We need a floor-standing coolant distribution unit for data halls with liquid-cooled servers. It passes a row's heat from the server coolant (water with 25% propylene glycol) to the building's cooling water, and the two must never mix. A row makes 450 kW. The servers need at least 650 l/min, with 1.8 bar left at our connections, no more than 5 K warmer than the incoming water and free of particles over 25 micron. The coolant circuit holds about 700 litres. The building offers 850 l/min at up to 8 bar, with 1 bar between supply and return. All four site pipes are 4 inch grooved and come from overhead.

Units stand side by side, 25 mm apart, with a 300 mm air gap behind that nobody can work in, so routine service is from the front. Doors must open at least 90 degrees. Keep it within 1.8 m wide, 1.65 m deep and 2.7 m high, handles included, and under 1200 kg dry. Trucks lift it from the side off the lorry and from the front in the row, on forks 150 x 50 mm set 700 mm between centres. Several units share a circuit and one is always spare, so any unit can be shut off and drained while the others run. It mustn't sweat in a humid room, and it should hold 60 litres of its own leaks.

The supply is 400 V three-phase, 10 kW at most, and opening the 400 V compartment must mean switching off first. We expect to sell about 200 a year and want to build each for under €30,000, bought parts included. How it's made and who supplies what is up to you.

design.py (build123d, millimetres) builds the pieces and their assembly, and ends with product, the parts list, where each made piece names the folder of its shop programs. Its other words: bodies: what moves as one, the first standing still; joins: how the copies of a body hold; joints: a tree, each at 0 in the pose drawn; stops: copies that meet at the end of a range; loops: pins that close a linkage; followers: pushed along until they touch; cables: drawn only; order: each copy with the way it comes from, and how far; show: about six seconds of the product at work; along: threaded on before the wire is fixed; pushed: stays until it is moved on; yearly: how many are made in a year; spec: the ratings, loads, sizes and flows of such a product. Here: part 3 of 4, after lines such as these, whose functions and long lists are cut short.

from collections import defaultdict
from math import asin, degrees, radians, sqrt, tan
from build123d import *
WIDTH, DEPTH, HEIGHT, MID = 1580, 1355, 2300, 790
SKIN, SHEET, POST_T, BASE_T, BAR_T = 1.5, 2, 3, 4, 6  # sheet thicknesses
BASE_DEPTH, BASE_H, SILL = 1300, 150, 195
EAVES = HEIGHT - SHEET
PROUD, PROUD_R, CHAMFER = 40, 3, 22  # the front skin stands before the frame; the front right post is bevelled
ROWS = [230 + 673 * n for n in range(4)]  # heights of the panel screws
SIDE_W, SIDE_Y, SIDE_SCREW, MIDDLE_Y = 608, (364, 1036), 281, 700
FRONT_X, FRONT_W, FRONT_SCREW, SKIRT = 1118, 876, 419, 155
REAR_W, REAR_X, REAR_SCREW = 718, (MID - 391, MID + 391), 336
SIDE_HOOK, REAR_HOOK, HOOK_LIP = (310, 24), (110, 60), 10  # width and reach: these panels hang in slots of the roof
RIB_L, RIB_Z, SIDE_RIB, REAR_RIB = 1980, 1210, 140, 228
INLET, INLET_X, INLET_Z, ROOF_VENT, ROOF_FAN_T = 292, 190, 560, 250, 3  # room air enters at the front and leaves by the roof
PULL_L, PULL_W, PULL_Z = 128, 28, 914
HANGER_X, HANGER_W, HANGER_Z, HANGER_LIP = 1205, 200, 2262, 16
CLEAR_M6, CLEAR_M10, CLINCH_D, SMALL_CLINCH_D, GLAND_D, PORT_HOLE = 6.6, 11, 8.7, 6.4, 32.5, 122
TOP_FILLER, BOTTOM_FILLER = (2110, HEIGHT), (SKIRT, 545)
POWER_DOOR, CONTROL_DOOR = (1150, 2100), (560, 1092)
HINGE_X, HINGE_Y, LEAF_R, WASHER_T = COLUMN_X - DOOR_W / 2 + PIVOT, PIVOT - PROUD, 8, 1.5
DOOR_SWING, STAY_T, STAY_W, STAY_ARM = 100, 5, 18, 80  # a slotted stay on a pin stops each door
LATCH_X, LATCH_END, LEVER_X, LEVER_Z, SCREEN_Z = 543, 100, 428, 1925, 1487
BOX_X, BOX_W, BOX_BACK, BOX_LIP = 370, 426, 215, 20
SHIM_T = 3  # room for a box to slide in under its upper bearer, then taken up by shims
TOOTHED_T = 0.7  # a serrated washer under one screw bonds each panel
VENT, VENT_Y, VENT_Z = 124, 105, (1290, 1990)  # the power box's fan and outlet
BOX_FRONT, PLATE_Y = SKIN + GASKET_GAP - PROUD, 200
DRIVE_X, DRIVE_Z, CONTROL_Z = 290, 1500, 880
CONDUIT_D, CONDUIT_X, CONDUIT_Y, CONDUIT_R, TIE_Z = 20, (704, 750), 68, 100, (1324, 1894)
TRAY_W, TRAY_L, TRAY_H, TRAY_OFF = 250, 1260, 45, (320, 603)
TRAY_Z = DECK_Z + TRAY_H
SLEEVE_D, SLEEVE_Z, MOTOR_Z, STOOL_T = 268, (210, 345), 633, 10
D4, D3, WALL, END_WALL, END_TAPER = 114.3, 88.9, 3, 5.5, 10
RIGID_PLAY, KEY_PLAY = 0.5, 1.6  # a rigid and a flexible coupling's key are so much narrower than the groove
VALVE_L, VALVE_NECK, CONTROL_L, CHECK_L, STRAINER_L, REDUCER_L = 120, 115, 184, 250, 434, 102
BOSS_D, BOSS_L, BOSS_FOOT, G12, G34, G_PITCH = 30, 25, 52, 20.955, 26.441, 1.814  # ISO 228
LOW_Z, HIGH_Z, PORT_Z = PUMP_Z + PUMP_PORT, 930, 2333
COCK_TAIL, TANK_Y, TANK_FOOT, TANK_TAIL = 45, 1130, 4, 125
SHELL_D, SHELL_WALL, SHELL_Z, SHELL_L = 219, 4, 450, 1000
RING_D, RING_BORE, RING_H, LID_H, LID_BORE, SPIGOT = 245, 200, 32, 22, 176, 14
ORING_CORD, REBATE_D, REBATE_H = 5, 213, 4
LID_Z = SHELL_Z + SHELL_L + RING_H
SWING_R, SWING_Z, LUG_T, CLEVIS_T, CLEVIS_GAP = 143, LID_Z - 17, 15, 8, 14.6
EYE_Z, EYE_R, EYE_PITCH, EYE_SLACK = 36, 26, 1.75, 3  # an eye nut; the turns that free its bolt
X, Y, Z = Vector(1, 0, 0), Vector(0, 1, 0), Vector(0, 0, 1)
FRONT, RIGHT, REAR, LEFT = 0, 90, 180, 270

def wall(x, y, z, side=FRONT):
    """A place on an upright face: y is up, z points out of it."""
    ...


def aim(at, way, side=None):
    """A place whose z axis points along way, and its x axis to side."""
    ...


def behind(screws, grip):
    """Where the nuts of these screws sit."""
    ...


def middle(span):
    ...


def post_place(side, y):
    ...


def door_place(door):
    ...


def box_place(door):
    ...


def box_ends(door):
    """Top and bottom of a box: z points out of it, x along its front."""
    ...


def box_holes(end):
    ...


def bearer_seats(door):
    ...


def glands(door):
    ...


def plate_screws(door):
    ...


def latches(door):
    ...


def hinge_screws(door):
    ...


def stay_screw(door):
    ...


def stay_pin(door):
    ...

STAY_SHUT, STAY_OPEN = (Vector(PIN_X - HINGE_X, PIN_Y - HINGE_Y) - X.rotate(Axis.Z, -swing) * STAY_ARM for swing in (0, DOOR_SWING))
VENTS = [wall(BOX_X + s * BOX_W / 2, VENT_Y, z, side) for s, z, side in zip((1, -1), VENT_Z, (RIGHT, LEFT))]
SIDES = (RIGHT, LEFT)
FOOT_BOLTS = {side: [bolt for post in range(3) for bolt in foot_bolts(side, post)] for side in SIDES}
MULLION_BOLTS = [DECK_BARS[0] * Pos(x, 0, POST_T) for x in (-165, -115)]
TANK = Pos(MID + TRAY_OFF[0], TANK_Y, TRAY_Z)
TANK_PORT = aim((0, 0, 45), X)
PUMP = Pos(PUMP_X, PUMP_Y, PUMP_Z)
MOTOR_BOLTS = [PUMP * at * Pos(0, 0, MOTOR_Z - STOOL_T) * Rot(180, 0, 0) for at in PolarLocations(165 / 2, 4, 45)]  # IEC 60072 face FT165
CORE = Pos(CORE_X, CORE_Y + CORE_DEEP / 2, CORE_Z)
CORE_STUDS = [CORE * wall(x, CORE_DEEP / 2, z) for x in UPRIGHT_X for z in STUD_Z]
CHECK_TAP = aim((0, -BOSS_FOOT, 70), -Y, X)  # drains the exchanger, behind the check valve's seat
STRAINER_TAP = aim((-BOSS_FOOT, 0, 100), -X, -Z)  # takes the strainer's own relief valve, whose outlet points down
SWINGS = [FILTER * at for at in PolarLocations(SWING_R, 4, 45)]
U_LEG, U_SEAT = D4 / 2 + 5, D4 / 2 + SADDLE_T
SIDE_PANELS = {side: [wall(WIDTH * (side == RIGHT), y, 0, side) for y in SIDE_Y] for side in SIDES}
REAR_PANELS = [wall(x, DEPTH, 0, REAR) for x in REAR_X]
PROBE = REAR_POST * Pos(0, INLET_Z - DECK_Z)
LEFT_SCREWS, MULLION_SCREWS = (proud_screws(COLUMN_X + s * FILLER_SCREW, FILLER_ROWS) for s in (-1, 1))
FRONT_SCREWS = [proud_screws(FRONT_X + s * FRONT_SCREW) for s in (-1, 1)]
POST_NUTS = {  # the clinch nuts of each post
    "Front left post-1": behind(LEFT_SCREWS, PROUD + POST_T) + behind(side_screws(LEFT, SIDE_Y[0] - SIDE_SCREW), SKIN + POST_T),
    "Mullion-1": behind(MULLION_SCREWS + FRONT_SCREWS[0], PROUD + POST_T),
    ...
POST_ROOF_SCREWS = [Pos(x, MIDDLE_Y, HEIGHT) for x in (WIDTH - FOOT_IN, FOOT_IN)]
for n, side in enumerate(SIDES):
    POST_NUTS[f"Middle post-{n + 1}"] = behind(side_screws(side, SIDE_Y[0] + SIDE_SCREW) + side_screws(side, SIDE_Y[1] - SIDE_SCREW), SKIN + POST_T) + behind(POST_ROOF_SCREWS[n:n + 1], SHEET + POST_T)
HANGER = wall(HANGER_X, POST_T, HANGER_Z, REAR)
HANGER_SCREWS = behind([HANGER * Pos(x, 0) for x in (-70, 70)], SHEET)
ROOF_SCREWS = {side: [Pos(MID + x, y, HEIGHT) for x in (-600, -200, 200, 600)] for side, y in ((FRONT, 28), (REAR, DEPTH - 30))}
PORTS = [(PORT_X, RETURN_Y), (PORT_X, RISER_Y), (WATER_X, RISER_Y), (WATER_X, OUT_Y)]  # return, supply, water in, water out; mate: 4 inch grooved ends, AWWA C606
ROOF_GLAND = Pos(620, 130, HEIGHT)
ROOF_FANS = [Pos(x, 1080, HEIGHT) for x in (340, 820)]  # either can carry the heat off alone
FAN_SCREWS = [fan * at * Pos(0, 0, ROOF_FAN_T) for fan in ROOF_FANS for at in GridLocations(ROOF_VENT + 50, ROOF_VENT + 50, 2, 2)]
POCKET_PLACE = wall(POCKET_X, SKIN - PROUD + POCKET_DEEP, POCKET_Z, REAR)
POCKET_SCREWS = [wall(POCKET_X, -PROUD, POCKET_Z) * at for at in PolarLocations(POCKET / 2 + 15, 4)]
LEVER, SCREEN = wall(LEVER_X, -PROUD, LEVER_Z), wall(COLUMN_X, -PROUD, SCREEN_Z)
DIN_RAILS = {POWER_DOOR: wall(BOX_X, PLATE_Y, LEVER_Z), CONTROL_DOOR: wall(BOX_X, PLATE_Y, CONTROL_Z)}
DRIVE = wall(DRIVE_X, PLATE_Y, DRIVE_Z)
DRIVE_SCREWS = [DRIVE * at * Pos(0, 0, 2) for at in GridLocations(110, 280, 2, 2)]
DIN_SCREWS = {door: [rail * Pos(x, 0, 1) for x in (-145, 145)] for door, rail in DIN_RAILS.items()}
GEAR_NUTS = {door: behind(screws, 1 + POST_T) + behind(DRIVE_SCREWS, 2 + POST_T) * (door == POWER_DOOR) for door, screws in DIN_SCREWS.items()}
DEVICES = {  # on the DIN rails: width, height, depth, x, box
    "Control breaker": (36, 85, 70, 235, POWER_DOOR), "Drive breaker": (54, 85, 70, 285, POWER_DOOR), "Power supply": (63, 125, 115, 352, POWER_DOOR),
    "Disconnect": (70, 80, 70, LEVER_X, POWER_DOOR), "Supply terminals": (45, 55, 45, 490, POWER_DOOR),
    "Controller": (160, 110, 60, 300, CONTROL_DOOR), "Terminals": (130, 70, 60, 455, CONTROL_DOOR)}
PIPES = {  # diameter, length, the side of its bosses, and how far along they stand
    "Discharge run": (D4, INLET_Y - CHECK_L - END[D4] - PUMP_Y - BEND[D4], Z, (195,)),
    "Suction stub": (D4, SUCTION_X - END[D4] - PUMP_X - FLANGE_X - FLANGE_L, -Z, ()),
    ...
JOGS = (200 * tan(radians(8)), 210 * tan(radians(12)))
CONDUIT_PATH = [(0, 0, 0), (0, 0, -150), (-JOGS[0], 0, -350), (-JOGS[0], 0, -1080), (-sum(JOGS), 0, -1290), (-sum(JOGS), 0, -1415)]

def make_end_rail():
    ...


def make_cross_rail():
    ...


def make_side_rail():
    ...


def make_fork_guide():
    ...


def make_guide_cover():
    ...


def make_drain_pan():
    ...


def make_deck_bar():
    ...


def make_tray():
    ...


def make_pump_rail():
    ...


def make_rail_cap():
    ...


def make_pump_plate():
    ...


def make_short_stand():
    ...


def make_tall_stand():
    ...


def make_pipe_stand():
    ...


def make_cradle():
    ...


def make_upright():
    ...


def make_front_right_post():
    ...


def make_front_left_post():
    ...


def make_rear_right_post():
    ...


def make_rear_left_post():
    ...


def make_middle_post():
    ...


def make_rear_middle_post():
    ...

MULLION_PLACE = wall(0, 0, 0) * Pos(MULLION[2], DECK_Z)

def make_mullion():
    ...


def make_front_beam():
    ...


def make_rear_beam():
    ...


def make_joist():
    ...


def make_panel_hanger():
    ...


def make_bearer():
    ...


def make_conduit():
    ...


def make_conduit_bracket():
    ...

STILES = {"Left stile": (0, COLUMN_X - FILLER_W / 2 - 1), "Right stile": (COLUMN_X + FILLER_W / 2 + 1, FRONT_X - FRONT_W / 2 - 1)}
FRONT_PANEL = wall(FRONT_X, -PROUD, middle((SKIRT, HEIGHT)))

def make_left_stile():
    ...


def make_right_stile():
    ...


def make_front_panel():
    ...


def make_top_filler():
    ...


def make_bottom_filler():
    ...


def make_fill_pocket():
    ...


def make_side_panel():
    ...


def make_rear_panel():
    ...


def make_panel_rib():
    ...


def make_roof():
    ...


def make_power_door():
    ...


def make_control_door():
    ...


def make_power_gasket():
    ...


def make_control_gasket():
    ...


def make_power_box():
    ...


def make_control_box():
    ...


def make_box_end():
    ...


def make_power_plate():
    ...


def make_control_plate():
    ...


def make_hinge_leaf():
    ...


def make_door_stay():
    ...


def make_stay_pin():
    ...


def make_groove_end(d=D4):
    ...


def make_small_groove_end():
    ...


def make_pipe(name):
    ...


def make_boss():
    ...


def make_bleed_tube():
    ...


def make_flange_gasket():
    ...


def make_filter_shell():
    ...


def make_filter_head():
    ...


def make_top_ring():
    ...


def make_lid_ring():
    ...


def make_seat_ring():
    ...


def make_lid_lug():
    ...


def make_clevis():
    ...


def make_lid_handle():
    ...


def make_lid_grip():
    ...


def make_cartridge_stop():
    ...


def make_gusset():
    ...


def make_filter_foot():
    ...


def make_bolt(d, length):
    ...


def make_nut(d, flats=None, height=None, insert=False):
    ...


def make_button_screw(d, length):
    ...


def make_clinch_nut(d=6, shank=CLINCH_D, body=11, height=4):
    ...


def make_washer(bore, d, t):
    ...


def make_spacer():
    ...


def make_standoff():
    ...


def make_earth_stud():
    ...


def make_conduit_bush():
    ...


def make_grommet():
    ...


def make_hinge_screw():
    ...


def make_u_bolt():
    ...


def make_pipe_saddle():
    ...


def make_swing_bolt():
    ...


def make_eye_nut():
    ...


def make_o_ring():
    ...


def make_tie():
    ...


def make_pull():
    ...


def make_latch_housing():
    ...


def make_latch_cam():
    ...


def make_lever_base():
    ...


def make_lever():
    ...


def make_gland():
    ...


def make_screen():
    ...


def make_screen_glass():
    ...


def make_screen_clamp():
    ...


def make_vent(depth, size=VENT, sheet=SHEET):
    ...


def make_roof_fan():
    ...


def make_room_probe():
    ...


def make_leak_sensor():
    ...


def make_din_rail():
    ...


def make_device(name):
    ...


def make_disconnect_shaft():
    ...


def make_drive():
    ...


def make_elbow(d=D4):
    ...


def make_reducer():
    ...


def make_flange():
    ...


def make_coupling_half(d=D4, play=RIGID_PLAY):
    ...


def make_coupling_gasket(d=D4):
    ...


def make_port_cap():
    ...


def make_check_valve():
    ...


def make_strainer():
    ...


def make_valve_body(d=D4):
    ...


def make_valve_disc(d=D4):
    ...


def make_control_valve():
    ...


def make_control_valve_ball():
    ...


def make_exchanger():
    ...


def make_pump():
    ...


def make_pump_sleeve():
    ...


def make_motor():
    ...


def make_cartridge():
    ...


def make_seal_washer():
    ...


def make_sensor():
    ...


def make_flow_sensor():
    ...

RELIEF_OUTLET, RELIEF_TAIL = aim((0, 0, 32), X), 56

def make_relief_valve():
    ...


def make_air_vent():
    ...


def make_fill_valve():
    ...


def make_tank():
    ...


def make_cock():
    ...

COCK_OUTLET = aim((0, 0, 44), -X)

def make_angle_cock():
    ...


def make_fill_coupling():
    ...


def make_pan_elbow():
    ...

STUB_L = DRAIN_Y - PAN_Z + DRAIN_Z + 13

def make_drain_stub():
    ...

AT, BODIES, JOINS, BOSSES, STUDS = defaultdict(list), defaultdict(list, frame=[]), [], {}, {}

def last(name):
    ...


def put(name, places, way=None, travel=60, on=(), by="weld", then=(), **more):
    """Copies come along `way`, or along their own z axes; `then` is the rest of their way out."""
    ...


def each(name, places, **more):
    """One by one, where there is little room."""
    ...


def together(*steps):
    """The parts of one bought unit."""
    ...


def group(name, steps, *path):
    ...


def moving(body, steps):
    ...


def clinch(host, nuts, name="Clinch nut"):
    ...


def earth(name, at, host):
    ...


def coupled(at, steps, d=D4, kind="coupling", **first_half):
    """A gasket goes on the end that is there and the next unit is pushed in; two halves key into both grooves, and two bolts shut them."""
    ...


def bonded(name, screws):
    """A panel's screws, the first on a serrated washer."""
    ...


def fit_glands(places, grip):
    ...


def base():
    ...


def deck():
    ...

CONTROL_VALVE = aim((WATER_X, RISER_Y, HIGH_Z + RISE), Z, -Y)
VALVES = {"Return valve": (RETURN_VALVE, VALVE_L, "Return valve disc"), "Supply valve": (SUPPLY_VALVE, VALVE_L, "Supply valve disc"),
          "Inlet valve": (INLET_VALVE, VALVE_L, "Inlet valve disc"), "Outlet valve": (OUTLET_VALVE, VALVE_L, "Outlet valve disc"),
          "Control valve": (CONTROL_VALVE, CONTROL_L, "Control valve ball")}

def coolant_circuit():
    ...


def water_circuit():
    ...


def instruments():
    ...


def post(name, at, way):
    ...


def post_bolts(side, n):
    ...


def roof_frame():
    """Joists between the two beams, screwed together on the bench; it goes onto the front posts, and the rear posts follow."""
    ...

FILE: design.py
def posts():
    left, mullion = "Front left post-1", "Mullion-1"
    steps = put("Front left post", [post_place(LEFT, 0)]) + earth("post", wall(80, POST_T, POWER_DOOR[0] + 55, REAR), left)
    for door in (CONTROL_DOOR, POWER_DOOR):
        for end in bearer_seats(door):
            steps += put("Bearer", [aim((BOX_X, POST_T, end.position.Z), -end.z_axis.direction, -end.z_axis.direction.Z * X)], Y, 150, [left])
    steps += put("Mullion", [MULLION_PLACE], on=[f"Bearer-{n + 1}" for n in range(4)])
    steps += put("Conduit bracket", [wall(middle(CONDUIT_X) - JOGS[0], CONDUIT_Y + CONDUIT_D / 2 + SHEET, z, REAR) for z in TIE_Z], on=[mullion])
    for (name, span), host in zip(STILES.items(), (left, mullion)):
        steps += put(name, [wall(middle(span), -PROUD, middle((SKIRT, HEIGHT)))], on=[host])
    steps = group("column", steps + clinch(left, POST_NUTS[left]) + clinch(mullion, POST_NUTS[mullion]), -Y * 200)
    steps += post_bolts(LEFT, 0) + each("Bolt", MULLION_BOLTS, travel=80) + post("Front right post", post_place(RIGHT, 0), X) + post_bolts(RIGHT, 0) + roof_frame()
    for side, way in zip(SIDES, (X, -X)):
        steps += post("Middle post", post_place(side, MIDDLE_Y), way) + post_bolts(side, 1)
    steps += put("Panel hanger", [HANGER], -Y) + put("Panel screw", HANGER_SCREWS)
    for x in CONDUIT_X:
        top = Pos(x, CONDUIT_Y, HEIGHT)
        steps += put("Conduit", [top], X, 200)
        steps += put("Conduit bush", [top, top * aim(CONDUIT_PATH[-1], -Z)], travel=20, on=[last("Conduit")], by="press")
        for n, z in enumerate(TIE_Z):
            steps += put("Tie", [Pos(x - JOGS[0], CONDUIT_Y, z)], on=[last("Conduit"), f"Conduit bracket-{n + 1}"], by="tie", in_place="tied")
    return steps


def gear(kind, door):
    steps = put(f"{kind} plate", [wall(BOX_X, PLATE_Y, middle(door))]) + clinch(f"{kind} plate-1", GEAR_NUTS[door], "Plate nut")
    steps += earth(f"{kind} plate".lower(), wall(BOX_X + 100, PLATE_Y, DIN_RAILS[door].position.Z - 150), f"{kind} plate-1")
    steps += put("DIN rail", [DIN_RAILS[door]]) + put("Plate screw", DIN_SCREWS[door])
    for name, (*_, x, where) in DEVICES.items():
        if where == door:
            at = DIN_RAILS[door] * Pos(x - BOX_X, 0)
            unit = put(name, [at], X, 350, [last("DIN rail")], "clamp")
            steps += together(unit, moving("disconnect", put("Disconnect shaft", [at]))) if name == "Disconnect" else unit
    if door == POWER_DOOR:
        steps += put("Drive", [DRIVE]) + put("Plate screw", DRIVE_SCREWS)
    return group(f"{kind} gear", steps, -Y * 300) + put("Plate screw", plate_screws(door))


def hung_door(kind, door):
    leaf, body, hinges = f"{kind} door-1", f"{kind} door".lower(), hinge_screws(door)
    steps = put(f"{kind} door", [door_place(door)]) + earth(body, wall(BOX_X - 120, SKIN - PROUD, door[0] + 80, REAR), leaf)
    steps += put(f"{kind} gasket", [wall(BOX_X, SKIN - PROUD, middle(door))], Y, on=[leaf], by="glue")
    steps = moving(body, steps + put("Latch", latches(door)) + put("Latch nut", behind(latches(door), SKIN)))
    for n, at in enumerate(latches(door), 1):
        steps += moving(f"{kind.lower()} latch {n}", put("Latch cam", [at], Y))
    if door == POWER_DOOR:
        steps += together(moving(body, put("Lever base", [LEVER])), moving("lever", put("Lever", [LEVER])))
        screen = together(put("Screen", [SCREEN]), put("Screen glass", [SCREEN * Pos(0, 0, 5)], on=["Screen-1"], by="glue"))
        steps += moving(body, put("Lever nut", behind([LEVER], SKIN)) + screen + put("Screen clamp", behind([SCREEN], SKIN), on=["Screen-1"], by="clamp"))
    stay = f"{kind.lower()} stay"
    under = moving(stay, put("Door stay", [aim(stay_screw(door).position, Z, STAY_SHUT)]) + put("Hinge washer", [stay_screw(door)]))
    steps = under + put("Hinge washer", hinges[:1]) + group(body, steps, -X * 9.5, -Y * 100) + put("Hinge screw", hinges, travel=25)
    return steps + moving(stay, put("Hinge screw", [stay_screw(door)], travel=25))


def electrical_box(kind, door):
    box, (top, bottom) = f"{kind} box-1", bearer_seats(door)
    steps = put(f"{kind} box", [box_place(door)])
    for end, hinge in zip(box_ends(door), hinge_screws(door)):
        outward = end.z_axis.direction
        steps += put("Box end", [aim(end.position, outward, outward.Z * X)], on=[box])
        steps += put("Hinge leaf", [Pos(HINGE_X, HINGE_Y, min(end.position.Z, hinge.position.Z))], outward, on=[last("Box end")])
        steps += put("Stay pin", [stay_pin(door)] * (outward.Z > 0), on=[last("Box end")]) + clinch(last("Box end"), behind(box_holes(end), SHEET))
    steps += earth(f"{kind} box".lower(), wall(BOX_X - 150, BOX_BACK - SHEET, door[0] + 55), box)
    steps += put("Standoff", [at * Pos(0, 0, PLATE_Y - BOX_BACK) for at in plate_screws(door)], Y, on=[box], by="press") + fit_glands(glands(door), SHEET)
    steps += gear(kind, door)
    if door == POWER_DOOR:
        steps += earth("outside", wall(BOX_X - 150, BOX_BACK, door[0] + 55, REAR), box)
        steps += put("Fan", VENTS[:1], travel=80, on=[box], by="snap") + put("Outlet filter", VENTS[1:], on=[box], by="snap")
    steps = group(f"{kind} box", steps + hung_door(kind, door), -Y * 350) + put("Box shim", box_holes(box_ends(door)[0]), Y, 185)
    return steps + put("Box screw", [at * Pos(0, 0, POST_T) for at in box_holes(top) + box_holes(bottom)], travel=20, then=[Y * 185])


def proud_panel(name, at, screws, more=lambda: [], lift=()):
    steps = put(name, [at]) + put("Spacer", behind(screws, SKIN), on=[last(name)], by="press") + more()
    return group(name.lower(), steps, *lift, -Y * 200) + bonded("Long screw", screws)


def fill_pocket():
    port = behind([POCKET_PLACE], SKIN)
    steps = put("Fill pocket", [POCKET_PLACE]) + clinch("Fill pocket-1", behind(POCKET_SCREWS, 2 * SKIN))
    steps += put("Fill coupling", port, travel=180) + put("Fill nut", behind(port, SKIN))
    return group("pocket", steps, Y * 100) + put("Panel screw", POCKET_SCREWS)


def pull(panel, at):
    return put("Pull", [at], on=[panel], by="snap")


def hang(name, at, rib, screw):
    steps = put(name, [at]) + put("Panel rib", [at * Pos(s * rib, RIB_Z, -SKIN) * Rot(0, 0, -90 * s) for s in (-1, 1)], -at.z_axis.direction, on=[last(name)])
    steps = group(last(name).lower(), steps, Z * HOOK_LIP, at.z_axis.direction * 100)
    return steps + bonded("Panel screw", [at * Pos(s * screw, z) for s in (-1, 1) for z in ROWS]) + pull(last(name), at * Pos(0, PULL_Z))


def skin():
    roof = put("Roof", [Pos(0, 0, HEIGHT)]) + earth("roof", aim((640, 260, EAVES), -Z), "Roof-1") + clinch("Roof-1", behind(FAN_SCREWS, ROOF_FAN_T + SHEET))
    roof += put("Grommet", [Pos(x, y, HEIGHT) for x, y in PORTS])
    steps = group("roof", roof + fit_glands([ROOF_GLAND], SHEET), Z * 150) + put("Roof fan", ROOF_FANS)
    steps += put("Panel screw", ROOF_SCREWS[FRONT] + ROOF_SCREWS[REAR] + POST_ROOF_SCREWS + FAN_SCREWS)
    for (x, y), turn in zip(PORTS, (200, 60, 0, 20)):
        at = Pos(x, y, PORT_Z) * Rot(0, 0, turn)
        steps += coupled(at, put("Port cap", [at]))
    for at in REAR_PANELS:
        steps += hang("Rear panel", at, REAR_RIB, REAR_SCREW)
    for at in SIDE_PANELS[RIGHT] + SIDE_PANELS[LEFT]:
        steps += hang("Side panel", at, SIDE_RIB, SIDE_SCREW)
    steps += proud_panel("Top filler", door_place(TOP_FILLER), LEFT_SCREWS[2:] + MULLION_SCREWS[2:])
    steps += proud_panel("Bottom filler", door_place(BOTTOM_FILLER), LEFT_SCREWS[:2] + MULLION_SCREWS[:2], fill_pocket)
    steps += proud_panel("Front panel", FRONT_PANEL, FRONT_SCREWS[0] + FRONT_SCREWS[1], lift=[Z * HANGER_LIP])
    steps += put("Inlet filter", [wall(FRONT_X + x, -PROUD, INLET_Z) for x in (-INLET_X, INLET_X)], on=["Front panel-1"], by="snap")
    return steps + pull("Front panel-1", wall(FRONT_X, -PROUD, PULL_Z))


ORDER = (base() + deck() + put("Exchanger", [CORE], -Y, 25, then=[Z * 150]) + put("Nut", behind(CORE_STUDS, BASE_T))
         + coolant_circuit() + water_circuit() + instruments() + posts() + electrical_box("Control", CONTROL_DOOR) + electrical_box("Power", POWER_DOOR) + skin())


def copies(name, piece):
    return [at * piece for at in AT[name]]


if __name__ == "__main__":
    assembly = Compound(children=[
        *copies("End rail", make_end_rail()),  # End rail
        *copies("Cross rail", make_cross_rail()),  # Cross rail
        *copies("Side rail", make_side_rail()),  # Side rail
        *copies("Fork guide", make_fork_guide()),  # Fork guide
        *copies("Guide cover", make_guide_cover()),  # Guide cover
        *copies("Deck bar", make_deck_bar()),  # Deck bar
        *copies("Tray", make_tray()),  # Tray
        *copies("Pump rail", make_pump_rail()),  # Pump rail
        *copies("Rail cap", make_rail_cap()),  # Rail cap
        *copies("Pump plate", make_pump_plate()),  # Pump plate
        *copies("Short stand", make_short_stand()),  # Short stand
        *copies("Tall stand", make_tall_stand()),  # Tall stand
        *copies("Pipe stand", make_pipe_stand()),  # Pipe stand
        *copies("Cradle", make_cradle()),  # Cradle
        *copies("Upright", make_upright()),  # Upright
        *copies("Front right post", make_front_right_post()),  # Front right post
        *copies("Front left post", make_front_left_post()),  # Front left post
        *copies("Rear right post", make_rear_right_post()),  # Rear right post
        *copies("Rear left post", make_rear_left_post()),  # Rear left post
        *copies("Middle post", make_middle_post()),  # Middle post
        *copies("Rear middle post", make_rear_middle_post()),  # Rear middle post
        *copies("Mullion", make_mullion()),  # Mullion
        *copies("Bearer", make_bearer()),  # Bearer
        *copies("Conduit bracket", make_conduit_bracket()),  # Conduit bracket
        *copies("Left stile", make_left_stile()),  # Left stile
        *copies("Right stile", make_right_stile()),  # Right stile
        *copies("Front panel", make_front_panel()),  # Front panel
        *copies("Top filler", make_top_filler()),  # Top filler
        *copies("Bottom filler", make_bottom_filler()),  # Bottom filler
        *copies("Spacer", make_spacer()),  # Spacer
        *copies("Side panel", make_side_panel()),  # Side panel
        *copies("Rear panel", make_rear_panel()),  # Rear panel
        *copies("Panel rib", make_panel_rib()),  # Panel rib
        *copies("Joist", make_joist()),  # Joist
        *copies("Roof", make_roof()),  # Roof
        *copies("Power door", make_power_door()),  # Power door
        *copies("Control door", make_control_door()),  # Control door
        *copies("Power box", make_power_box()),  # Power box
        *copies("Control box", make_control_box()),  # Control box
        *copies("Box end", make_box_end()),  # Box end
        *copies("Hinge leaf", make_hinge_leaf()),  # Hinge leaf
        *copies("Door stay", make_door_stay()),  # Door stay
        *copies("Stay pin", make_stay_pin()),  # Stay pin
        *copies("Panel hanger", make_panel_hanger()),  # Panel hanger
        *copies("Front beam", make_front_beam()),  # Front beam
        *copies("Rear beam", make_rear_beam()),  # Rear beam
        *copies("Power plate", make_power_plate()),  # Power plate
        *copies("Control plate", make_control_plate()),  # Control plate
        *copies("Conduit", make_conduit()),  # Conduit
        *copies("Drain pan", make_drain_pan()),  # Drain pan
        *copies("Fill pocket", make_fill_pocket()),  # Fill pocket
        *copies("Power gasket", make_power_gasket()),  # Power gasket
        *copies("Control gasket", make_control_gasket()),  # Control gasket
        *copies("Flange gasket", make_flange_gasket()),  # Flange gasket
        *copies("Groove end", make_groove_end()),  # Groove end
        *copies("Small groove end", make_small_groove_end()),  # Small groove end
        *copies("Boss", make_boss()),  # Boss
        *copies("Bleed tube", make_bleed_tube()),  # Bleed tube
        *copies("Filter shell", make_filter_shell()),  # Filter shell
        *copies("Filter head", make_filter_head()),  # Filter head
        *copies("Top ring", make_top_ring()),  # Top ring
        *copies("Lid ring", make_lid_ring()),  # Lid ring
        *copies("Seat ring", make_seat_ring()),  # Seat ring
        *copies("Lid lug", make_lid_lug()),  # Lid lug
        *copies("Clevis", make_clevis()),  # Clevis
        *copies("Lid handle", make_lid_handle()),  # Lid handle
        *copies("Lid grip", make_lid_grip()),  # Lid grip
        *copies("Cartridge stop", make_cartridge_stop()),  # Cartridge stop
        *copies("Gusset", make_gusset()),  # Gusset
        *copies("Filter foot", make_filter_foot()),  # Filter foot
        *copies("Discharge run", make_pipe("Discharge run")),  # Discharge run
        *copies("Suction stub", make_pipe("Suction stub")),  # Suction stub
        *copies("Suction run", make_pipe("Suction run")),  # Suction run
        *copies("Return riser", make_pipe("Return riser")),  # Return riser
        *copies("Feed riser", make_pipe("Feed riser")),  # Feed riser
        *copies("Feed run", make_pipe("Feed run")),  # Feed run
        *copies("Supply riser", make_pipe("Supply riser")),  # Supply riser
        *copies("Water inlet riser", make_pipe("Water inlet riser")),  # Water inlet riser
        *copies("Water outlet run", make_pipe("Water outlet run")),  # Water outlet run
        *copies("Water outlet riser", make_pipe("Water outlet riser")),  # Water outlet riser
        *copies("Elbow", make_elbow()),  # Elbow
        *copies("Small elbow", make_elbow(D3)),  # Small elbow
        *copies("Reducer", make_reducer()),  # Reducer
        *copies("Flange", make_flange()),  # Flange
        *copies("Coupling half", make_coupling_half()),  # Coupling half
        *copies("Small coupling half", make_coupling_half(D3)),  # Small coupling half
        *copies("Flexible coupling half", make_coupling_half(D4, KEY_PLAY)),  # Flexible coupling half
        *copies("Small flexible coupling half", make_coupling_half(D3, KEY_PLAY)),  # Small flexible coupling half
        *copies("Coupling gasket", make_coupling_gasket()),  # Coupling gasket
        *copies("Small coupling gasket", make_coupling_gasket(D3)),  # Small coupling gasket
        *copies("Port cap", make_port_cap()),  # Port cap
        *copies("Check valve", make_check_valve()),  # Check valve
        *copies("Strainer", make_strainer()),  # Strainer
        *copies("Return valve", make_valve_body()),  # Return valve
        *copies("Return valve disc", make_valve_disc()),  # Return valve disc
        *copies("Supply valve", make_valve_body(D3)),  # Supply valve
        *copies("Supply valve disc", make_valve_disc(D3)),  # Supply valve disc
        *copies("Inlet valve", make_valve_body()),  # Inlet valve
        *copies("Inlet valve disc", make_valve_disc()),  # Inlet valve disc
        *copies("Outlet valve", make_valve_body()),  # Outlet valve
        *copies("Outlet valve disc", make_valve_disc()),  # Outlet valve disc
        *copies("Control valve", make_control_valve()),  # Control valve
        *copies("Control valve ball", make_control_valve_ball()),  # Control valve ball
        *copies("Exchanger", make_exchanger()),  # Exchanger
        *copies("Pump", make_pump()),  # Pump
        *copies("Pump sleeve", make_pump_sleeve()),  # Pump sleeve
        *copies("Motor", make_motor()),  # Motor
        *copies("Cartridge", make_cartridge()),  # Cartridge
        *copies("Seal washer", make_seal_washer()),  # Seal washer
        *copies("Sensor", make_sensor()),  # Sensor
        *copies("Flow sensor", make_flow_sensor()),  # Flow sensor
        *copies("Relief valve", make_relief_valve()),  # Relief valve
        *copies("Water relief valve", make_relief_valve()),  # Water relief valve
        *copies("Air vent", make_air_vent()),  # Air vent
        *copies("Fill valve", make_fill_valve()),  # Fill valve
        *copies("Fill coupling", make_fill_coupling()),  # Fill coupling
        *copies("Pan elbow", make_pan_elbow()),  # Pan elbow
        *copies("Drain stub", make_drain_stub()),  # Drain stub
        *copies("Screen", make_screen()),  # Screen

        *copies("Screen glass", make_screen_glass()),  # Screen glass

        *copies("Screen clamp", make_screen_clamp()),  # Screen clamp
        *copies("Fan", make_vent(58)),  # Fan
        *copies("Outlet filter", make_vent(16)),  # Outlet filter
        *copies("Inlet filter", make_vent(16, INLET, SKIN)),  # Inlet filter
        *copies("Roof fan", make_roof_fan()),  # Roof fan
        *copies("Room probe", make_room_probe()),  # Room probe
        *copies("Leak sensor", make_leak_sensor()),  # Leak sensor
        *copies("DIN rail", make_din_rail()),  # DIN rail
        *copies("Drive", make_drive()),  # Drive
        *copies("Disconnect shaft", make_disconnect_shaft()),  # Disconnect shaft
        *copies("Lever base", make_lever_base()),  # Lever base
        *copies("Lever", make_lever()),  # Lever
        *copies("Latch cam", make_latch_cam()),  # Latch cam
        *copies("Gland", make_gland()),  # Gland
        *copies("Pull", make_pull()),  # Pull
        *copies("Tie", make_tie()),  # Tie
        *copies("U-bolt", make_u_bolt()),  # U-bolt
        *copies("Pipe saddle", make_pipe_saddle()),  # Pipe saddle
        *copies("Swing bolt", make_swing_bolt()),  # Swing bolt
        *copies("Eye nut", make_eye_nut()),  # Eye nut
        *copies("O-ring", make_o_ring()),  # O-ring
        *copies("Conduit bush", make_conduit_bush()),  # Conduit bush
        *copies("Grommet", make_grommet()),  # Grommet
        *copies("Hinge screw", make_hinge_screw()),  # Hinge screw
        *copies("Hinge washer", make_washer(7.2, 14, WASHER_T)),  # Hinge washer
        *copies("Box shim", make_washer(6.4, 18, SHIM_T)),  # Box shim
        *copies("Toothed washer", make_washer(6.4, 11, TOOTHED_T)),  # Toothed washer
        *copies("Earth stud", make_earth_stud()),  # Earth stud
        *copies("Standoff", make_standoff()),  # Standoff
        *copies("Clinch nut", make_clinch_nut()),  # Clinch nut
        *copies("Plate nut", make_clinch_nut(5, SMALL_CLINCH_D, 8.7, 2)),  # Plate nut
        *copies("Expansion tank", make_tank()),  # Expansion tank
        *copies("Drain cock", make_cock()),  # Drain cock
        *copies("Angle cock", make_angle_cock()),  # Angle cock
        *copies("Tank valve", make_angle_cock()),  # Tank valve
        *copies("Latch", make_latch_housing()),  # Latch
        *copies("Control breaker", make_device("Control breaker")),  # Control breaker
        *copies("Drive breaker", make_device("Drive breaker")),  # Drive breaker
        *copies("Disconnect", make_device("Disconnect")),  # Disconnect
        *copies("Supply terminals", make_device("Supply terminals")),  # Supply terminals
        *copies("Power supply", make_device("Power supply")),  # Power supply
        *copies("Controller", make_device("Controller")),  # Controller
        *copies("Terminals", make_device("Terminals")),  # Terminals
        *copies("Bolt", make_bolt(10, 25)),  # Bolt
        *copies("Coupling bolt", make_bolt(10, 50)),  # Coupling bolt
        *copies("Pump bolt", make_bolt(12, 50)),  # Pump bolt
        *copies("Swing pin", make_bolt(12, 60)),  # Swing pin
        *copies("Flange bolt", make_bolt(16, 65)),  # Flange bolt
        *copies("Nut", make_nut(10, insert=True)),  # Nut
        *copies("Flange nut", make_nut(16)),  # Flange nut
        *copies("Weld nut", make_nut(10, 17, 8)),  # Weld nut
        *copies("Swing nut", make_nut(12, insert=True)),  # Swing nut
        *copies("Earth nut", make_nut(6)),  # Earth nut
        *copies("Latch nut", make_nut(22, 27, 4)),  # Latch nut
        *copies("Lever nut", make_nut(22, 30, 6)),  # Lever nut
        *copies("Gland nut", make_nut(32, 41, 7)),  # Gland nut
        *copies("Fill nut", make_nut(G12, 27, 6)),  # Fill nut
        *copies("Panel screw", make_button_screw(6, 12)),  # Panel screw
        *copies("Long screw", make_button_screw(6, 50)),  # Long screw
        *copies("Box screw", make_button_screw(6, 16)),  # Box screw
        *copies("Plate screw", make_button_screw(5, 8)),  # Plate screw
    ])


def made(material, finish, *names):
    return {name: {"folder": name.lower().replace(" ", "_"), "material": material, "finish": finish} for name in names}


def bought(what, material, finish, grams, *threads, **more):
    """A thread is (male, d, pitch, from, to); a lone number is a z on the piece's axis."""
    point = lambda p: p if isinstance(p, (tuple, Vector)) else (0, 0, p)
    return {"bought": what, "material": material, "finish": finish, "grams": grams, **more,
            "threads": [{"male": male, "d": d, "pitch": pitch, "from": point(a), "to": point(b)} for male, d, pitch, a, b in threads]}


def tapped(d, pitch, places, home, start, end):
    return [(False, d, pitch, *[(home.inverse() * at * Pos(0, 0, -z)).position for z in (start, end)]) for at in places]


def cable(d, *points, finish="black rubber"):
    """Points are (at, way), with a body's name before them if it is not the frame."""
    return {"d": d, "finish": finish, "through": [["frame", *point][-3:] for point in points]}


def through(gland, outward=True):
    way = gland.z_axis.direction
    ends = [(gland * Pos(0, 0, z)).position for z in (-15, 40)]
    return [(at, way) for at in ends] if outward else [(at, -way) for at in reversed(ends)]


def terminal(name, side, leaving=False, dx=0):
    """The terminals on top of a rail device (side 1) or under it (-1)."""
    _, height, _, x, door = DEVICES[name]
    return (DIN_RAILS[door] * Pos(x - BOX_X + dx, side * height / 2, 22)).position, Z * side * (1 if leaving else -1)


def tip(at, reach, leaving=False):
    return (at * Pos(0, 0, reach)).position, at.z_axis.direction * (1 if leaving else -1)


def wiring():
    """Mains and earth, then 24 V and signals, then five hoses; all but the earth wires have two cores or more."""
    motor_gland, mains_gland, link_gland = glands(POWER_DOOR)
    field_gland, network_gland, sensor_gland, link_end = glands(CONTROL_DOOR)
    link = [*through(link_gland), *through(link_end, False)]
    drive_top, drive_foot = ((DRIVE * Pos(0, s * 130, 120)).position for s in (1, -1))
    mains = [*through(ROOF_GLAND, False), ((540, 320, 2110), -Z), *through(mains_gland, False), ((520, 70, 1900), -Z), ((510, 125, 1840), Y)]
    hinge_loop = [((200, 10, 1480), Y), ((200, 140, 1340), -Z)]  # slack for the open door
    cables = [
        cable(13, *mains, terminal("Supply terminals", -1, dx=15)),
        cable(10, terminal("Supply terminals", 1, True, 15), ((455, 178, 2010), -X), terminal("Disconnect", 1, dx=-20)),
        cable(10, terminal("Disconnect", -1, True, 12), ((360, 178, 1800), -X), terminal("Drive breaker", -1)),
        cable(7, terminal("Disconnect", -1, True, -18), ((340, 150, 1820), -X), terminal("Control breaker", -1)),
        cable(10, terminal("Drive breaker", 1, True), ((DRIVE_X, 135, 2005), -Y), ((DRIVE_X, 90, LEVER_Z), -Z), (drive_top, -Z)),
        cable(12, (drive_foot, -Z), *through(motor_gland), ((PUMP * Pos(-75, 160, MOTOR_Z + 327)).position, X)),
        cable(7, terminal("Control breaker", 1, True), ((300, 178, 2035), X), terminal("Power supply", 1)),  # 400 V stays in the interlocked box
        cable(4, ((VENTS[0] * Pos(0, VENT / 2 - 0.4, -45)).position, Z), ((495, 105, 1400), -X), ((450, 110, 1340), -Z), *link, ((460, 150, 985), -Z), terminal("Terminals", 1, dx=10)),
        cable(7, terminal("Power supply", -1, True), ((400, 140, 1700), -Z), ((400, 140, 1320), -Z), *link, ((440, 155, 990), -Z), terminal("Terminals", 1, dx=-15)),  # 24 V goes to the fuses first
        cable(8, terminal("Controller", -1, True, 50), ((395, 178, 780), X), terminal("Terminals", -1, dx=-15)),
        cable(6, (drive_foot + X * 40, -Z), *link, terminal("Controller", 1, dx=-40)),
        cable(6, ("power door", (SCREEN * Pos(0, -59, -20)).position, -Z), ("power door", (230, -15, 1330), -X), *hinge_loop, *link, terminal("Controller", 1))]
    earths = [  # each on a ring lug
        [terminal("Supply terminals", -1, True), ((500, 170, 1700), -Z), ((490, 170, 1320), -Z), ((330, 150, 1260), -X), tip(STUDS["power box"], 8)],
        [terminal("Supply terminals", -1, True, -12), ((475, 150, 1820), -Z), tip(STUDS["power plate"], 8)],
        [tip(STUDS["control box"], 8, True), ((340, 150, 680), X), tip(STUDS["control plate"], 8)],
        [tip(STUDS["outside"], 8, True), ((330, 245, 1400), Z), ((400, 245, 2100), Z), ((560, 245, 2200), X), tip(STUDS["roof"], 8)],
        [tip(STUDS["power box"], 8, True), *link, ((190, 150, 980), -Z), tip(STUDS["control box"], 8)],
        [tip(STUDS["outside"], 8, True), ((150, 250, 1205), -X), tip(STUDS["post"], 8)],
        [tip(STUDS["outside"], 8, True), ((330, 280, 1150), X), ((580, 440, 800), -Z), ((620, 540, 330), -Z), tip(STUDS["deck"], 8)]]
    for kind in ("control", "power"):
        box = STUDS[f"{kind} box"]
        earths.append([tip(box, 8, True), ((195, 60, box.position.Z + 200), -Y), (f"{kind} door", *tip(STUDS[f"{kind} door"], 8))])  # with slack for the open door
    cables += [cable(5, *points, finish="green plastic") for points in earths]
    for bush in AT["Conduit bush"][1::2]:  # the two networks
        run = [tip(bush, -2, True), tip(bush, 20, True), ((620, 240, 800), Y), ((570, 330, 940), Z), *through(network_gland, False)]
        cables.append(cable(6, *run, terminal("Controller", 1, dx=30), finish="blue plastic"))
    field, sensors = ([terminal("Terminals", -1, True, dx), *through(gland)] for gland, dx in ((field_gland, 20), (sensor_gland, 10)))
    rear = [((610, 480, 320), Y), ((620, 860, 300), Y)]
    right = [*rear, ((720, 945, 285), X), ((1170, 935, 285), X), ((1250, 920, 420), Z), ((1230, 920, 1200), Z)]
    left = [((540, 420, 800), Z), ((540, 480, 1050), Z)]
    for start, name in ((sensors, "Sensor"), (field, "Flow sensor")):
        for at in AT[name]:
            run = right if at.position.X > MID else left * (at.position.Z > HIGH_Z)
            bow = [(at.position + Vector(110, 70), Y), (at.position + Vector(55, 125), -X)] if at.z_axis.direction == Y else []  # round the riser, to a plug that faces the rear
            cables.append(cable(5, *start, *run, *bow, tip(at, 72)))
    cables += [cable(6, *field, left[0], ((300, 560, 1000), -X), ((CONTROL_VALVE * Pos(170, 0, CONTROL_L / 2 - 75)).position, Z)),
               cable(5, *field, tip(AT["Leak sensor"][0], 25)), cable(5, *sensors, *rear, ((660, 1200, 330), Y), tip(PROBE * Rot(180, 0, 0), 40))]
    ceiling = [((480, 300, 900), Z), ((540, 340, 1300), Z), ((540, 340, 2130), Z), ((540, 450, 2240), Y), ((540, 900, 2240), Y)]
    cables += [cable(6, *field, *ceiling, tip(fan * Pos(s * 119, 0) * Rot(180, 0, 0), 0)) for fan, s in zip(ROOF_FANS, (1, -1))]
    fill = [tip(AT["Fill coupling"][0], -32), ((335, 330, 310), Y), ((450, 450, 282), X), ((1000, 445, 282), X), tip(AT["Fill valve"][0], 60)]
    tank = [tip(AT["Tank valve"][0] * COCK_OUTLET, COCK_TAIL, True), ((1315, 1030, 300), Y), tip(TANK * TANK_PORT, TANK_TAIL)]
    relief = [tip(AT["Relief valve"][0] * RELIEF_OUTLET, RELIEF_TAIL, True), ((590, 905, 1050), -Z), ((660, 990, 600), -Z), ((660, 990, SILL), -Z)]  # it ends over the pan
    water_relief = [tip(AT["Water relief valve"][0] * RELIEF_OUTLET, RELIEF_TAIL, True), *[((MID - middle(TRAY_OFF), 795, z), -Z) for z in (450, SILL)]]  # between two trays
    strainer_relief = [tip(AT["Water relief valve"][1] * RELIEF_OUTLET, RELIEF_TAIL, True), *[((115, 920, z), -Z) for z in (700, TRAY_Z + 15)]]  # over a slot of the tray
    return cables + [cable(20, *hose, finish="black rubber EPDM") for hose in (fill, tank, relief, water_relief, strainer_relief)]  # the hoses' clips are left out


def joint(name, on, at, axis, end, type="hinge", **more):
    return {"name": name, "type": type, "on": on, "moves": name, "at": at, "axis": axis, "range": [0, end], **more}


PAINT, STAINLESS, BRIGHT, ORANGE = "#3b4852 paint", "stainless steel 316", "stainless steel", "#e08a10 paint"
PUMP_NAME = "vertical multistage in-line pump DN100, 316 wetted, 750 l/min at 3.2 bar, 4 bar at shut-off"
SCREEN_NAME, LATCH_NAME = "7 inch colour touchscreen panel 24 V 8 W, backlit", "quarter-turn latch 22 mm, offset cam 28"
LEVER_NAME, DISCONNECT_NAME = "door-coupling pistol handle with door interlock, detent at off and on", "disconnect switch 3-pole 400 V 40 A, finger-proof terminals IP20, with shaft 6 x 6 and rail clip"
GLAND_NAME = "cable gland M32 x 1.5 with a sealing insert to suit its cables, nylon, IP68"
BUTTERFLY = "grooved butterfly valve {} inch, 316 and EPDM, 16 bar, notched lever, Cv {}"
VALVE_UNITS = {**dict.fromkeys(("Return valve", "Inlet valve", "Outlet valve"), (BUTTERFLY.format(4, 800), 2800)), "Supply valve": (BUTTERFLY.format(3, 440), 2200),
               "Control valve": ("equal-percentage control ball valve, 2.5 inch ball in 4 inch grooved ends, 316 and PTFE, 16 bar, Cv 100, with self-locking actuator 24 V 10 W", 7000)}
SCREW_IN = (True, G12, G_PITCH, 0, -14)
DOORS = {"control": CONTROL_DOOR, "power": POWER_DOOR}
SWING_END = round(180 + degrees(asin((SWING_R - SHELL_D / 2 - EYE_R) / (LID_Z + LID_H - SWING_Z + EYE_Z + EYE_SLACK * EYE_PITCH))), 1)  # the eye meets the shell
LID_FREE = {f"{name} {n + 1}": value for name, value in (("eye nut", 360 * EYE_SLACK), ("swing bolt", SWING_END)) for n in range(len(SWINGS))}
LATCHES = [(f"{kind} latch {n + 1}", f"{kind} door", at) for kind, door in DOORS.items() for n, at in enumerate(latches(door))]
LATCHES_OPEN = {name: 90 for name, *_ in LATCHES}

product = {
    "name": "Liquid-to-liquid coolant distribution unit, 500 kW",
    "yearly": 200,
    "pieces": {
        **made("mild steel S235", PAINT, "End rail", "Cross rail", "Side rail", "Fork guide", "Guide cover", "Deck bar", "Tray", "Pump rail", "Rail cap", "Pump plate",
               "Short stand", "Tall stand", "Pipe stand", "Cradle", "Upright", "Front right post", "Front left post", "Rear right post", "Rear left post",
               "Middle post", "Rear middle post", "Mullion", "Bearer", "Joist", "Hinge leaf"),
        **made("structural steel S355", PAINT, "Stay pin"),
        **made("steel DC01", PAINT, "Conduit bracket", "Left stile", "Right stile", "Front panel", "Top filler", "Bottom filler", "Side panel", "Rear panel",
               "Panel rib", "Roof", "Power door", "Control door", "Power box", "Control box", "Box end"),
        **made("galvanised steel DX51D", "zinc steel", "Front beam", "Rear beam", "Panel hanger", "Power plate", "Control plate"),
        **made("stainless steel 304", BRIGHT, "Drain pan", "Fill pocket", "Conduit", "Door stay"),
        **made(STAINLESS, BRIGHT, *PIPES, "Groove end", "Small groove end", "Boss", "Bleed tube", "Filter shell", "Filter head", "Top ring", "Lid ring",
               "Seat ring", "Lid lug", "Clevis", "Lid handle", "Lid grip", "Cartridge stop", "Gusset", "Filter foot"),
        **made("foam", "black foam", "Power gasket", "Control gasket"),
        **made("rubber EPDM", "black rubber", "Flange gasket"),
        "Elbow": bought("butt-weld elbow 4 inch, long radius, ASME B16.9", STAINLESS, BRIGHT, 2000),
        "Small elbow": bought("butt-weld elbow 3 inch, long radius, ASME B16.9", STAINLESS, BRIGHT, 1200),
        "Reducer": bought("butt-weld reducer 4 x 3 inch, ASME B16.9", STAINLESS, BRIGHT, 800),
        "Flange": bought("weld-neck flange EN 1092-1 DN100 PN16", STAINLESS, BRIGHT, 4600),
        "Coupling half": bought("half of a rigid grooved coupling 4 inch", "ductile iron", ORANGE, 900),
        "Small coupling half": bought("half of a rigid grooved coupling 3 inch", "ductile iron", ORANGE, 700),
        "Flexible coupling half": bought("half of a flexible grooved coupling 4 inch, 1.6 degrees of deflection", "ductile iron", ORANGE, 900),
        "Small flexible coupling half": bought("half of a flexible grooved coupling 3 inch, 2 degrees of deflection", "ductile iron", ORANGE, 700),
        "Coupling gasket": bought("grooved coupling gasket 4 inch, EPDM", "rubber EPDM", "black rubber", 90),
        "Small coupling gasket": bought("grooved coupling gasket 3 inch, EPDM", "rubber EPDM", "black rubber", 70),
        "Port cap": bought("grooved shipping cap 4 inch", "HDPE", "black plastic", 230),
        "Check valve": bought("grooved spring check valve 4 inch, Cv 390, with drain tap", STAINLESS, BRIGHT, 7000, *tapped(G12, G_PITCH, [CHECK_TAP], Pos(), -BOSS_L, -5)),
        "Strainer": bought("grooved Y strainer 4 inch, 16 bar, 500 micron, Cv 280, with G1/2 tap", STAINLESS, BRIGHT, 18000, *tapped(G12, G_PITCH, [STRAINER_TAP], Pos(), -BOSS_L, -5)),
        **{name: bought(what, STAINLESS, "dark grey paint", grams) for name, (what, grams) in VALVE_UNITS.items()},
        **{VALVES[name][2]: bought(what, STAINLESS, BRIGHT, 1200) for name, (what, _) in VALVE_UNITS.items()},
        "Exchanger": bought("brazed plate heat exchanger 500 kW at 4 K, 316 and copper, 30 bar, insulated, Cv 75", STAINLESS, "#24272b paint", 125000,
                            *[(True, *thread) for _, *thread in tapped(10, 1.5, CORE_STUDS, CORE, 0, 20)]),
        "Pump": bought(PUMP_NAME, STAINLESS, "#33363a paint", 76000),
        "Pump sleeve": bought(PUMP_NAME, STAINLESS, BRIGHT, 2700),
        "Motor": bought("induction motor 400 V 7.5 kW, 2-pole, frame 132, with fan and drip cover", "aluminium", "#b4bec4 paint", 65000,
                        *tapped(10, 1.5, MOTOR_BOLTS, PUMP, STOOL_T, 32)),
        "Cartridge": bought("pleated high-flow filter cartridge 6 x 30 inch, 25 micron absolute, with O-ring", "PP", "white plastic", 1500),
        "Seal washer": bought("sealing washer DIN 7603 A 21 x 26", "copper", "copper", 2.4),
        "Sensor": bought("pressure and temperature transmitter G1/2, 24 V 0.5 W", STAINLESS, BRIGHT, 150, SCREW_IN),
        "Flow sensor": bought("insertion flow transmitter G1/2, 24 V 2 W", STAINLESS, BRIGHT, 350, SCREW_IN),
        "Relief valve": bought("safety relief valve G1/2, 8 bar, with hose tail", STAINLESS, BRIGHT, 300, SCREW_IN),
        "Water relief valve": bought("thermal relief valve G1/2, 11 bar, with hose tail", STAINLESS, BRIGHT, 300, SCREW_IN),
        "Air vent": bought("automatic air vent G1/2", STAINLESS, BRIGHT, 200, SCREW_IN),
        "Fill valve": bought("non-return fill valve G1/2 with hose tail", STAINLESS, BRIGHT, 130, SCREW_IN),
        "Expansion tank": bought("diaphragm expansion tank 50 l, 10 bar, charged to 1.5 bar, with foot and hose tail", STAINLESS, "light grey paint", 11000),
        "Tank valve": bought("lockshield angle valve G1/2 with bleed screw and hose tail, open", STAINLESS, BRIGHT, 220, SCREW_IN),
        "Angle cock": bought("angle drain ball valve G1/2 with hose tail, shut", STAINLESS, BRIGHT, 220, SCREW_IN),
        "Drain cock": bought("drain ball valve G1/2 with hose tail, shut", STAINLESS, BRIGHT, 180, SCREW_IN),
        "Fill coupling": bought("self-sealing bulkhead quick coupling G1/2 with hose tail", STAINLESS, BRIGHT, 300, SCREW_IN),
        "Fill nut": bought("back nut G1/2", STAINLESS, BRIGHT, 12, (False, G12, G_PITCH, 0, 6)),
        "Pan elbow": bought("elbow G3/4 female, one end to weld", STAINLESS, BRIGHT, 120, (False, G34, G_PITCH, (0, -16, 0), (0, -33, 0))),
        "Drain stub": bought("barrel nipple G3/4 x 125 with cap", STAINLESS, "dark grey paint", 350, (True, G34, G_PITCH, 16 - STUB_L, -STUB_L)),
        "Screen": bought(SCREEN_NAME, "PC-ABS V0", "#2a3036 plastic", 550),
        "Screen glass": bought(SCREEN_NAME, "PET", "#7f8c99 plastic", 50),
        "Screen clamp": bought("panel mounting clip for a cut-out of 175 x 119", "PC-ABS V0", "black plastic", 40),
        "Fan": bought("snap-in filter fan 24 V 5.5 W, 55 m3/h, cut-out 124", "ABS V0", "light grey plastic", 600),
        "Outlet filter": bought("snap-in outlet filter, cut-out 124", "ABS V0", "light grey plastic", 150),
        "Inlet filter": bought("snap-in inlet filter, cut-out 292", "ABS V0", "dark grey plastic", 600),
        "Roof fan": bought("roof fan 24 V 95 W, 660 CFM 450 Pa, speed-controlled, with guard, hood and back-draught flaps", "steel", PAINT, 4500),
        "Room probe": bought("room temperature and humidity probe M22, 24 V 0.5 W", STAINLESS, BRIGHT, 60, (True, 22, 1.5, 0, -14)),
        "Leak sensor": bought("spot leak sensor 24 V 0.5 W, self-adhesive", "ABS V0", "black plastic", 30),
        "DIN rail": bought("top-hat rail EN 60715 35 x 7.5 x 320", "steel", "zinc steel", 110),
        "Drive": bought("variable frequency drive 400 V 7.5 kW, 170 W loss, with fan", "PC-ABS V0", "dark grey plastic", 4500),
        "Disconnect": bought(DISCONNECT_NAME, "PA6-GF30 V0", "light grey plastic", 300),
        "Disconnect shaft": bought(DISCONNECT_NAME, "steel", "zinc steel", 60),
        "Drive breaker": bought("circuit breaker 3-pole 400 V 25 A, with rail clip", "PA6 V0", "light grey plastic", 350),
        "Control breaker": bought("circuit breaker 2-pole 400 V 2 A, with rail clip", "PA6 V0", "light grey plastic", 240),
        "Supply terminals": bought("mains inlet terminal blocks 400 V, 10 mm2, three phases and earth, finger-proof IP20, marked as live with the switch off, with rail clip", "PA6 V0", "light grey plastic", 100),
        "Power supply": bought("power supply 400 V to 24 V 240 W, with rail clip", "aluminium", "aluminium", 1050),
        "Controller": bought("programmable controller 24 V 10 W, BACnet and Modbus, with rail clip", "PC-ABS V0", "dark grey plastic", 450),
        "Terminals": bought("double-deck terminal blocks 2.5 mm2, 48 ways, five fused for 24 V (roof fans 2 x 5 A, controls 3 x 2 A), with rail clip", "PA6 V0", "light grey plastic", 380),
        "Lever base": bought(LEVER_NAME, "PA6-GF30", "black plastic", 90, (True, 22, 1.5, 0, -10)),
        "Lever": bought(LEVER_NAME, "PA6-GF30", "black plastic", 130),
        "Lever nut": bought("panel nut M22 x 1.5", "steel", "zinc steel", 15, (False, 22, 1.5, 0, 6)),
        "Latch": bought(LATCH_NAME, "zinc", "chrome", 35, (True, 22, 1.5, 0, -16)),

        "Latch cam": bought(LATCH_NAME, "steel", "zinc steel", 35),
        "Latch nut": bought(LATCH_NAME, "steel", "zinc steel", 8, (False, 22, 1.5, 0, 4)),
        "Gland": bought(GLAND_NAME, "PA6", "light grey plastic", 32, (True, 32, 1.5, 0, -10)),
        "Gland nut": bought(GLAND_NAME, "PA6", "light grey plastic", 6, (False, 32, 1.5, 0, 7)),
        "Pull": bought("snap-in recessed pull 138 x 38", "ABS", "#252c33 plastic", 20),
        "Tie": bought("stainless steel cable tie 8 x 150", "stainless steel 304", BRIGHT, 4, flexible=True),

        "U-bolt": bought("U-bolt pipe clip M10 for 4 inch pipe", "steel", "zinc steel", 220, *[(True, 10, 1.5, (s * U_LEG, 0, -45), (s * U_LEG, 0, -80)) for s in (-1, 1)]),
        "Pipe saddle": bought("U-bolt saddle for 4 inch pipe", "PP", "black plastic", 45),
        "Swing pin": bought("hexagon bolt ISO 4014 M12 x 60, A4-80, plain for 30", STAINLESS, BRIGHT, 70, (True, 12, EYE_PITCH, -30, -60)),
        "Swing bolt": bought("eye bolt DIN 444 M12 x 55, A4", STAINLESS, BRIGHT, 70, (True, 12, EYE_PITCH, 25, 55)),
        "Eye nut": bought("eye nut M12, A2", "stainless steel 304", BRIGHT, 150, (False, 12, EYE_PITCH, 0, 18)),
        "O-ring": {"bought": f"ORING {RING_BORE}x{ORING_CORD}", "material": "rubber EPDM"},
        "Hinge screw": bought("shoulder screw DIN 923 M5, shoulder 7 x 4, with locking patch", "steel", "zinc steel", 4, (True, 5, 0.8, 0, -5)),
        "Spacer": bought("self-clinching spacer for M6, unthreaded, cut to 38.5", "steel", "zinc steel", 24),
        "Hinge washer": bought("nylon washer 7.2 x 14 x 1.5", "PA6", "black plastic", 0.2),
        "Box shim": bought("laminated shim washer 6.4 x 18 x 3, peeled to suit", "stainless steel 304", BRIGHT, 5),
        "Toothed washer": bought("serrated lock washer DIN 6798 A M6", "steel", "zinc steel", 0.4),
        "Earth stud": bought("earthing weld stud M6 x 16 with contact flange 16", "mild steel S235", "copper", 5, (True, 6, 1, 1, 16)),
        "Earth nut": bought("lock nut M6 with captive toothed washer", "steel", "zinc steel", 3, (False, 6, 1, 0, 5.2)),  # the washer is not drawn
        "Conduit bush": bought("push-in end bush for conduit 20, with rubber grommet", "PA6", "black plastic", 3),
        "Grommet": bought("grommet for 4 inch pipe, EPDM", "rubber EPDM", "black rubber", 25),
        "Weld nut": bought("hexagon weld nut DIN 929 M10", "mild steel S235", "bare steel", 10, (False, 10, 1.5, 0, 8)),
        **{name: {"bought": size} for name, size in {  # bolts in tapped holes and weld nuts, and the flange nuts, are set with thread locker
            "Bolt": "ISO4017 M10x25", "Coupling bolt": "ISO4017 M10x50", "Pump bolt": "ISO4017 M12x50",
            "Flange bolt": "ISO4017 M16x65", "Flange nut": "ISO4032 M16", "Nut": "ISO7040 M10", "Swing nut": "ISO7040 M12",
            "Panel screw": "ISO7380 M6x12", "Long screw": "ISO7380 M6x50", "Plate screw": "ISO7380 M5x8", "Box screw": "ISO7380 M6x16",
            "Clinch nut": "CLINCH M6", "Plate nut": "CLINCH M5", "Standoff": "STANDOFF M5x12"}.items()}},
    "bodies": BODIES,
    "joins": JOINS,
    "joints": [
        joint("control door", "frame", (HINGE_X, HINGE_Y, CONTROL_DOOR[1]), -Z, DOOR_SWING, after={"control latch 1": 90, "control latch 2": 90}),
        joint("power door", "frame", (HINGE_X, HINGE_Y, POWER_DOOR[1]), -Z, DOOR_SWING, after={"power latch 1": 90, "power latch 2": 90, "lever": 90, "disconnect": 90}),
        *[joint(f"{kind} stay", f"{kind} door", stay_screw(door).position, Z, round(DOOR_SWING + STAY_SHUT.get_angle(STAY_OPEN), 1)) for kind, door in DOORS.items()],
        *[joint(name, door, at.position, Y, 90, holds_by=[f"Latch cam-{n + 1}", f"Latch-{n + 1}"]) for n, (name, door, at) in enumerate(LATCHES)],
        joint("lever", "power door", LEVER.position, Y, 90, holds_by=["Lever-1", "Lever base-1"]),
        joint("disconnect", "frame", LEVER.position, Y, 90),
        *[joint(name.lower(), "frame", (at * Pos(0, 0, length / 2)).position, at.x_axis.direction, 90, holds_by=[plug + "-1", name + "-1"])
          for name, (at, length, plug) in VALVES.items()],
        *[joint(f"swing bolt {n}", "frame", at.position, at.y_axis.direction, SWING_END, after={f"eye nut {n}": 360 * EYE_SLACK}, holds_by=[f"Eye nut-{n}", f"Lid lug-{n}"])
          for n, at in enumerate(AT["Swing bolt"], 1)],
        *[joint(f"eye nut {n}", f"swing bolt {n}", at.position, Z, 9 * 360, type="screw", pitch=EYE_PITCH, comes_out=True) for n, at in enumerate(AT["Eye nut"], 1)],
        joint("lid", "frame", AT["Lid ring"][0].position, Z, 5, type="slide", lifts_off=True, holds_by="hand", after=LID_FREE)],  # its spigot guides it so far; then it is carried away
    "loops": [{"between": [f"{kind} stay", "frame"], "type": "slot", "at": stay_pin(door).position, "axis": Z, "along": STAY_SHUT.normalized()} for kind, door in DOORS.items()],
    "followers": [{"joint": "disconnect", "between": ["Disconnect shaft-1", "Lever-1"], "pushed": True}],
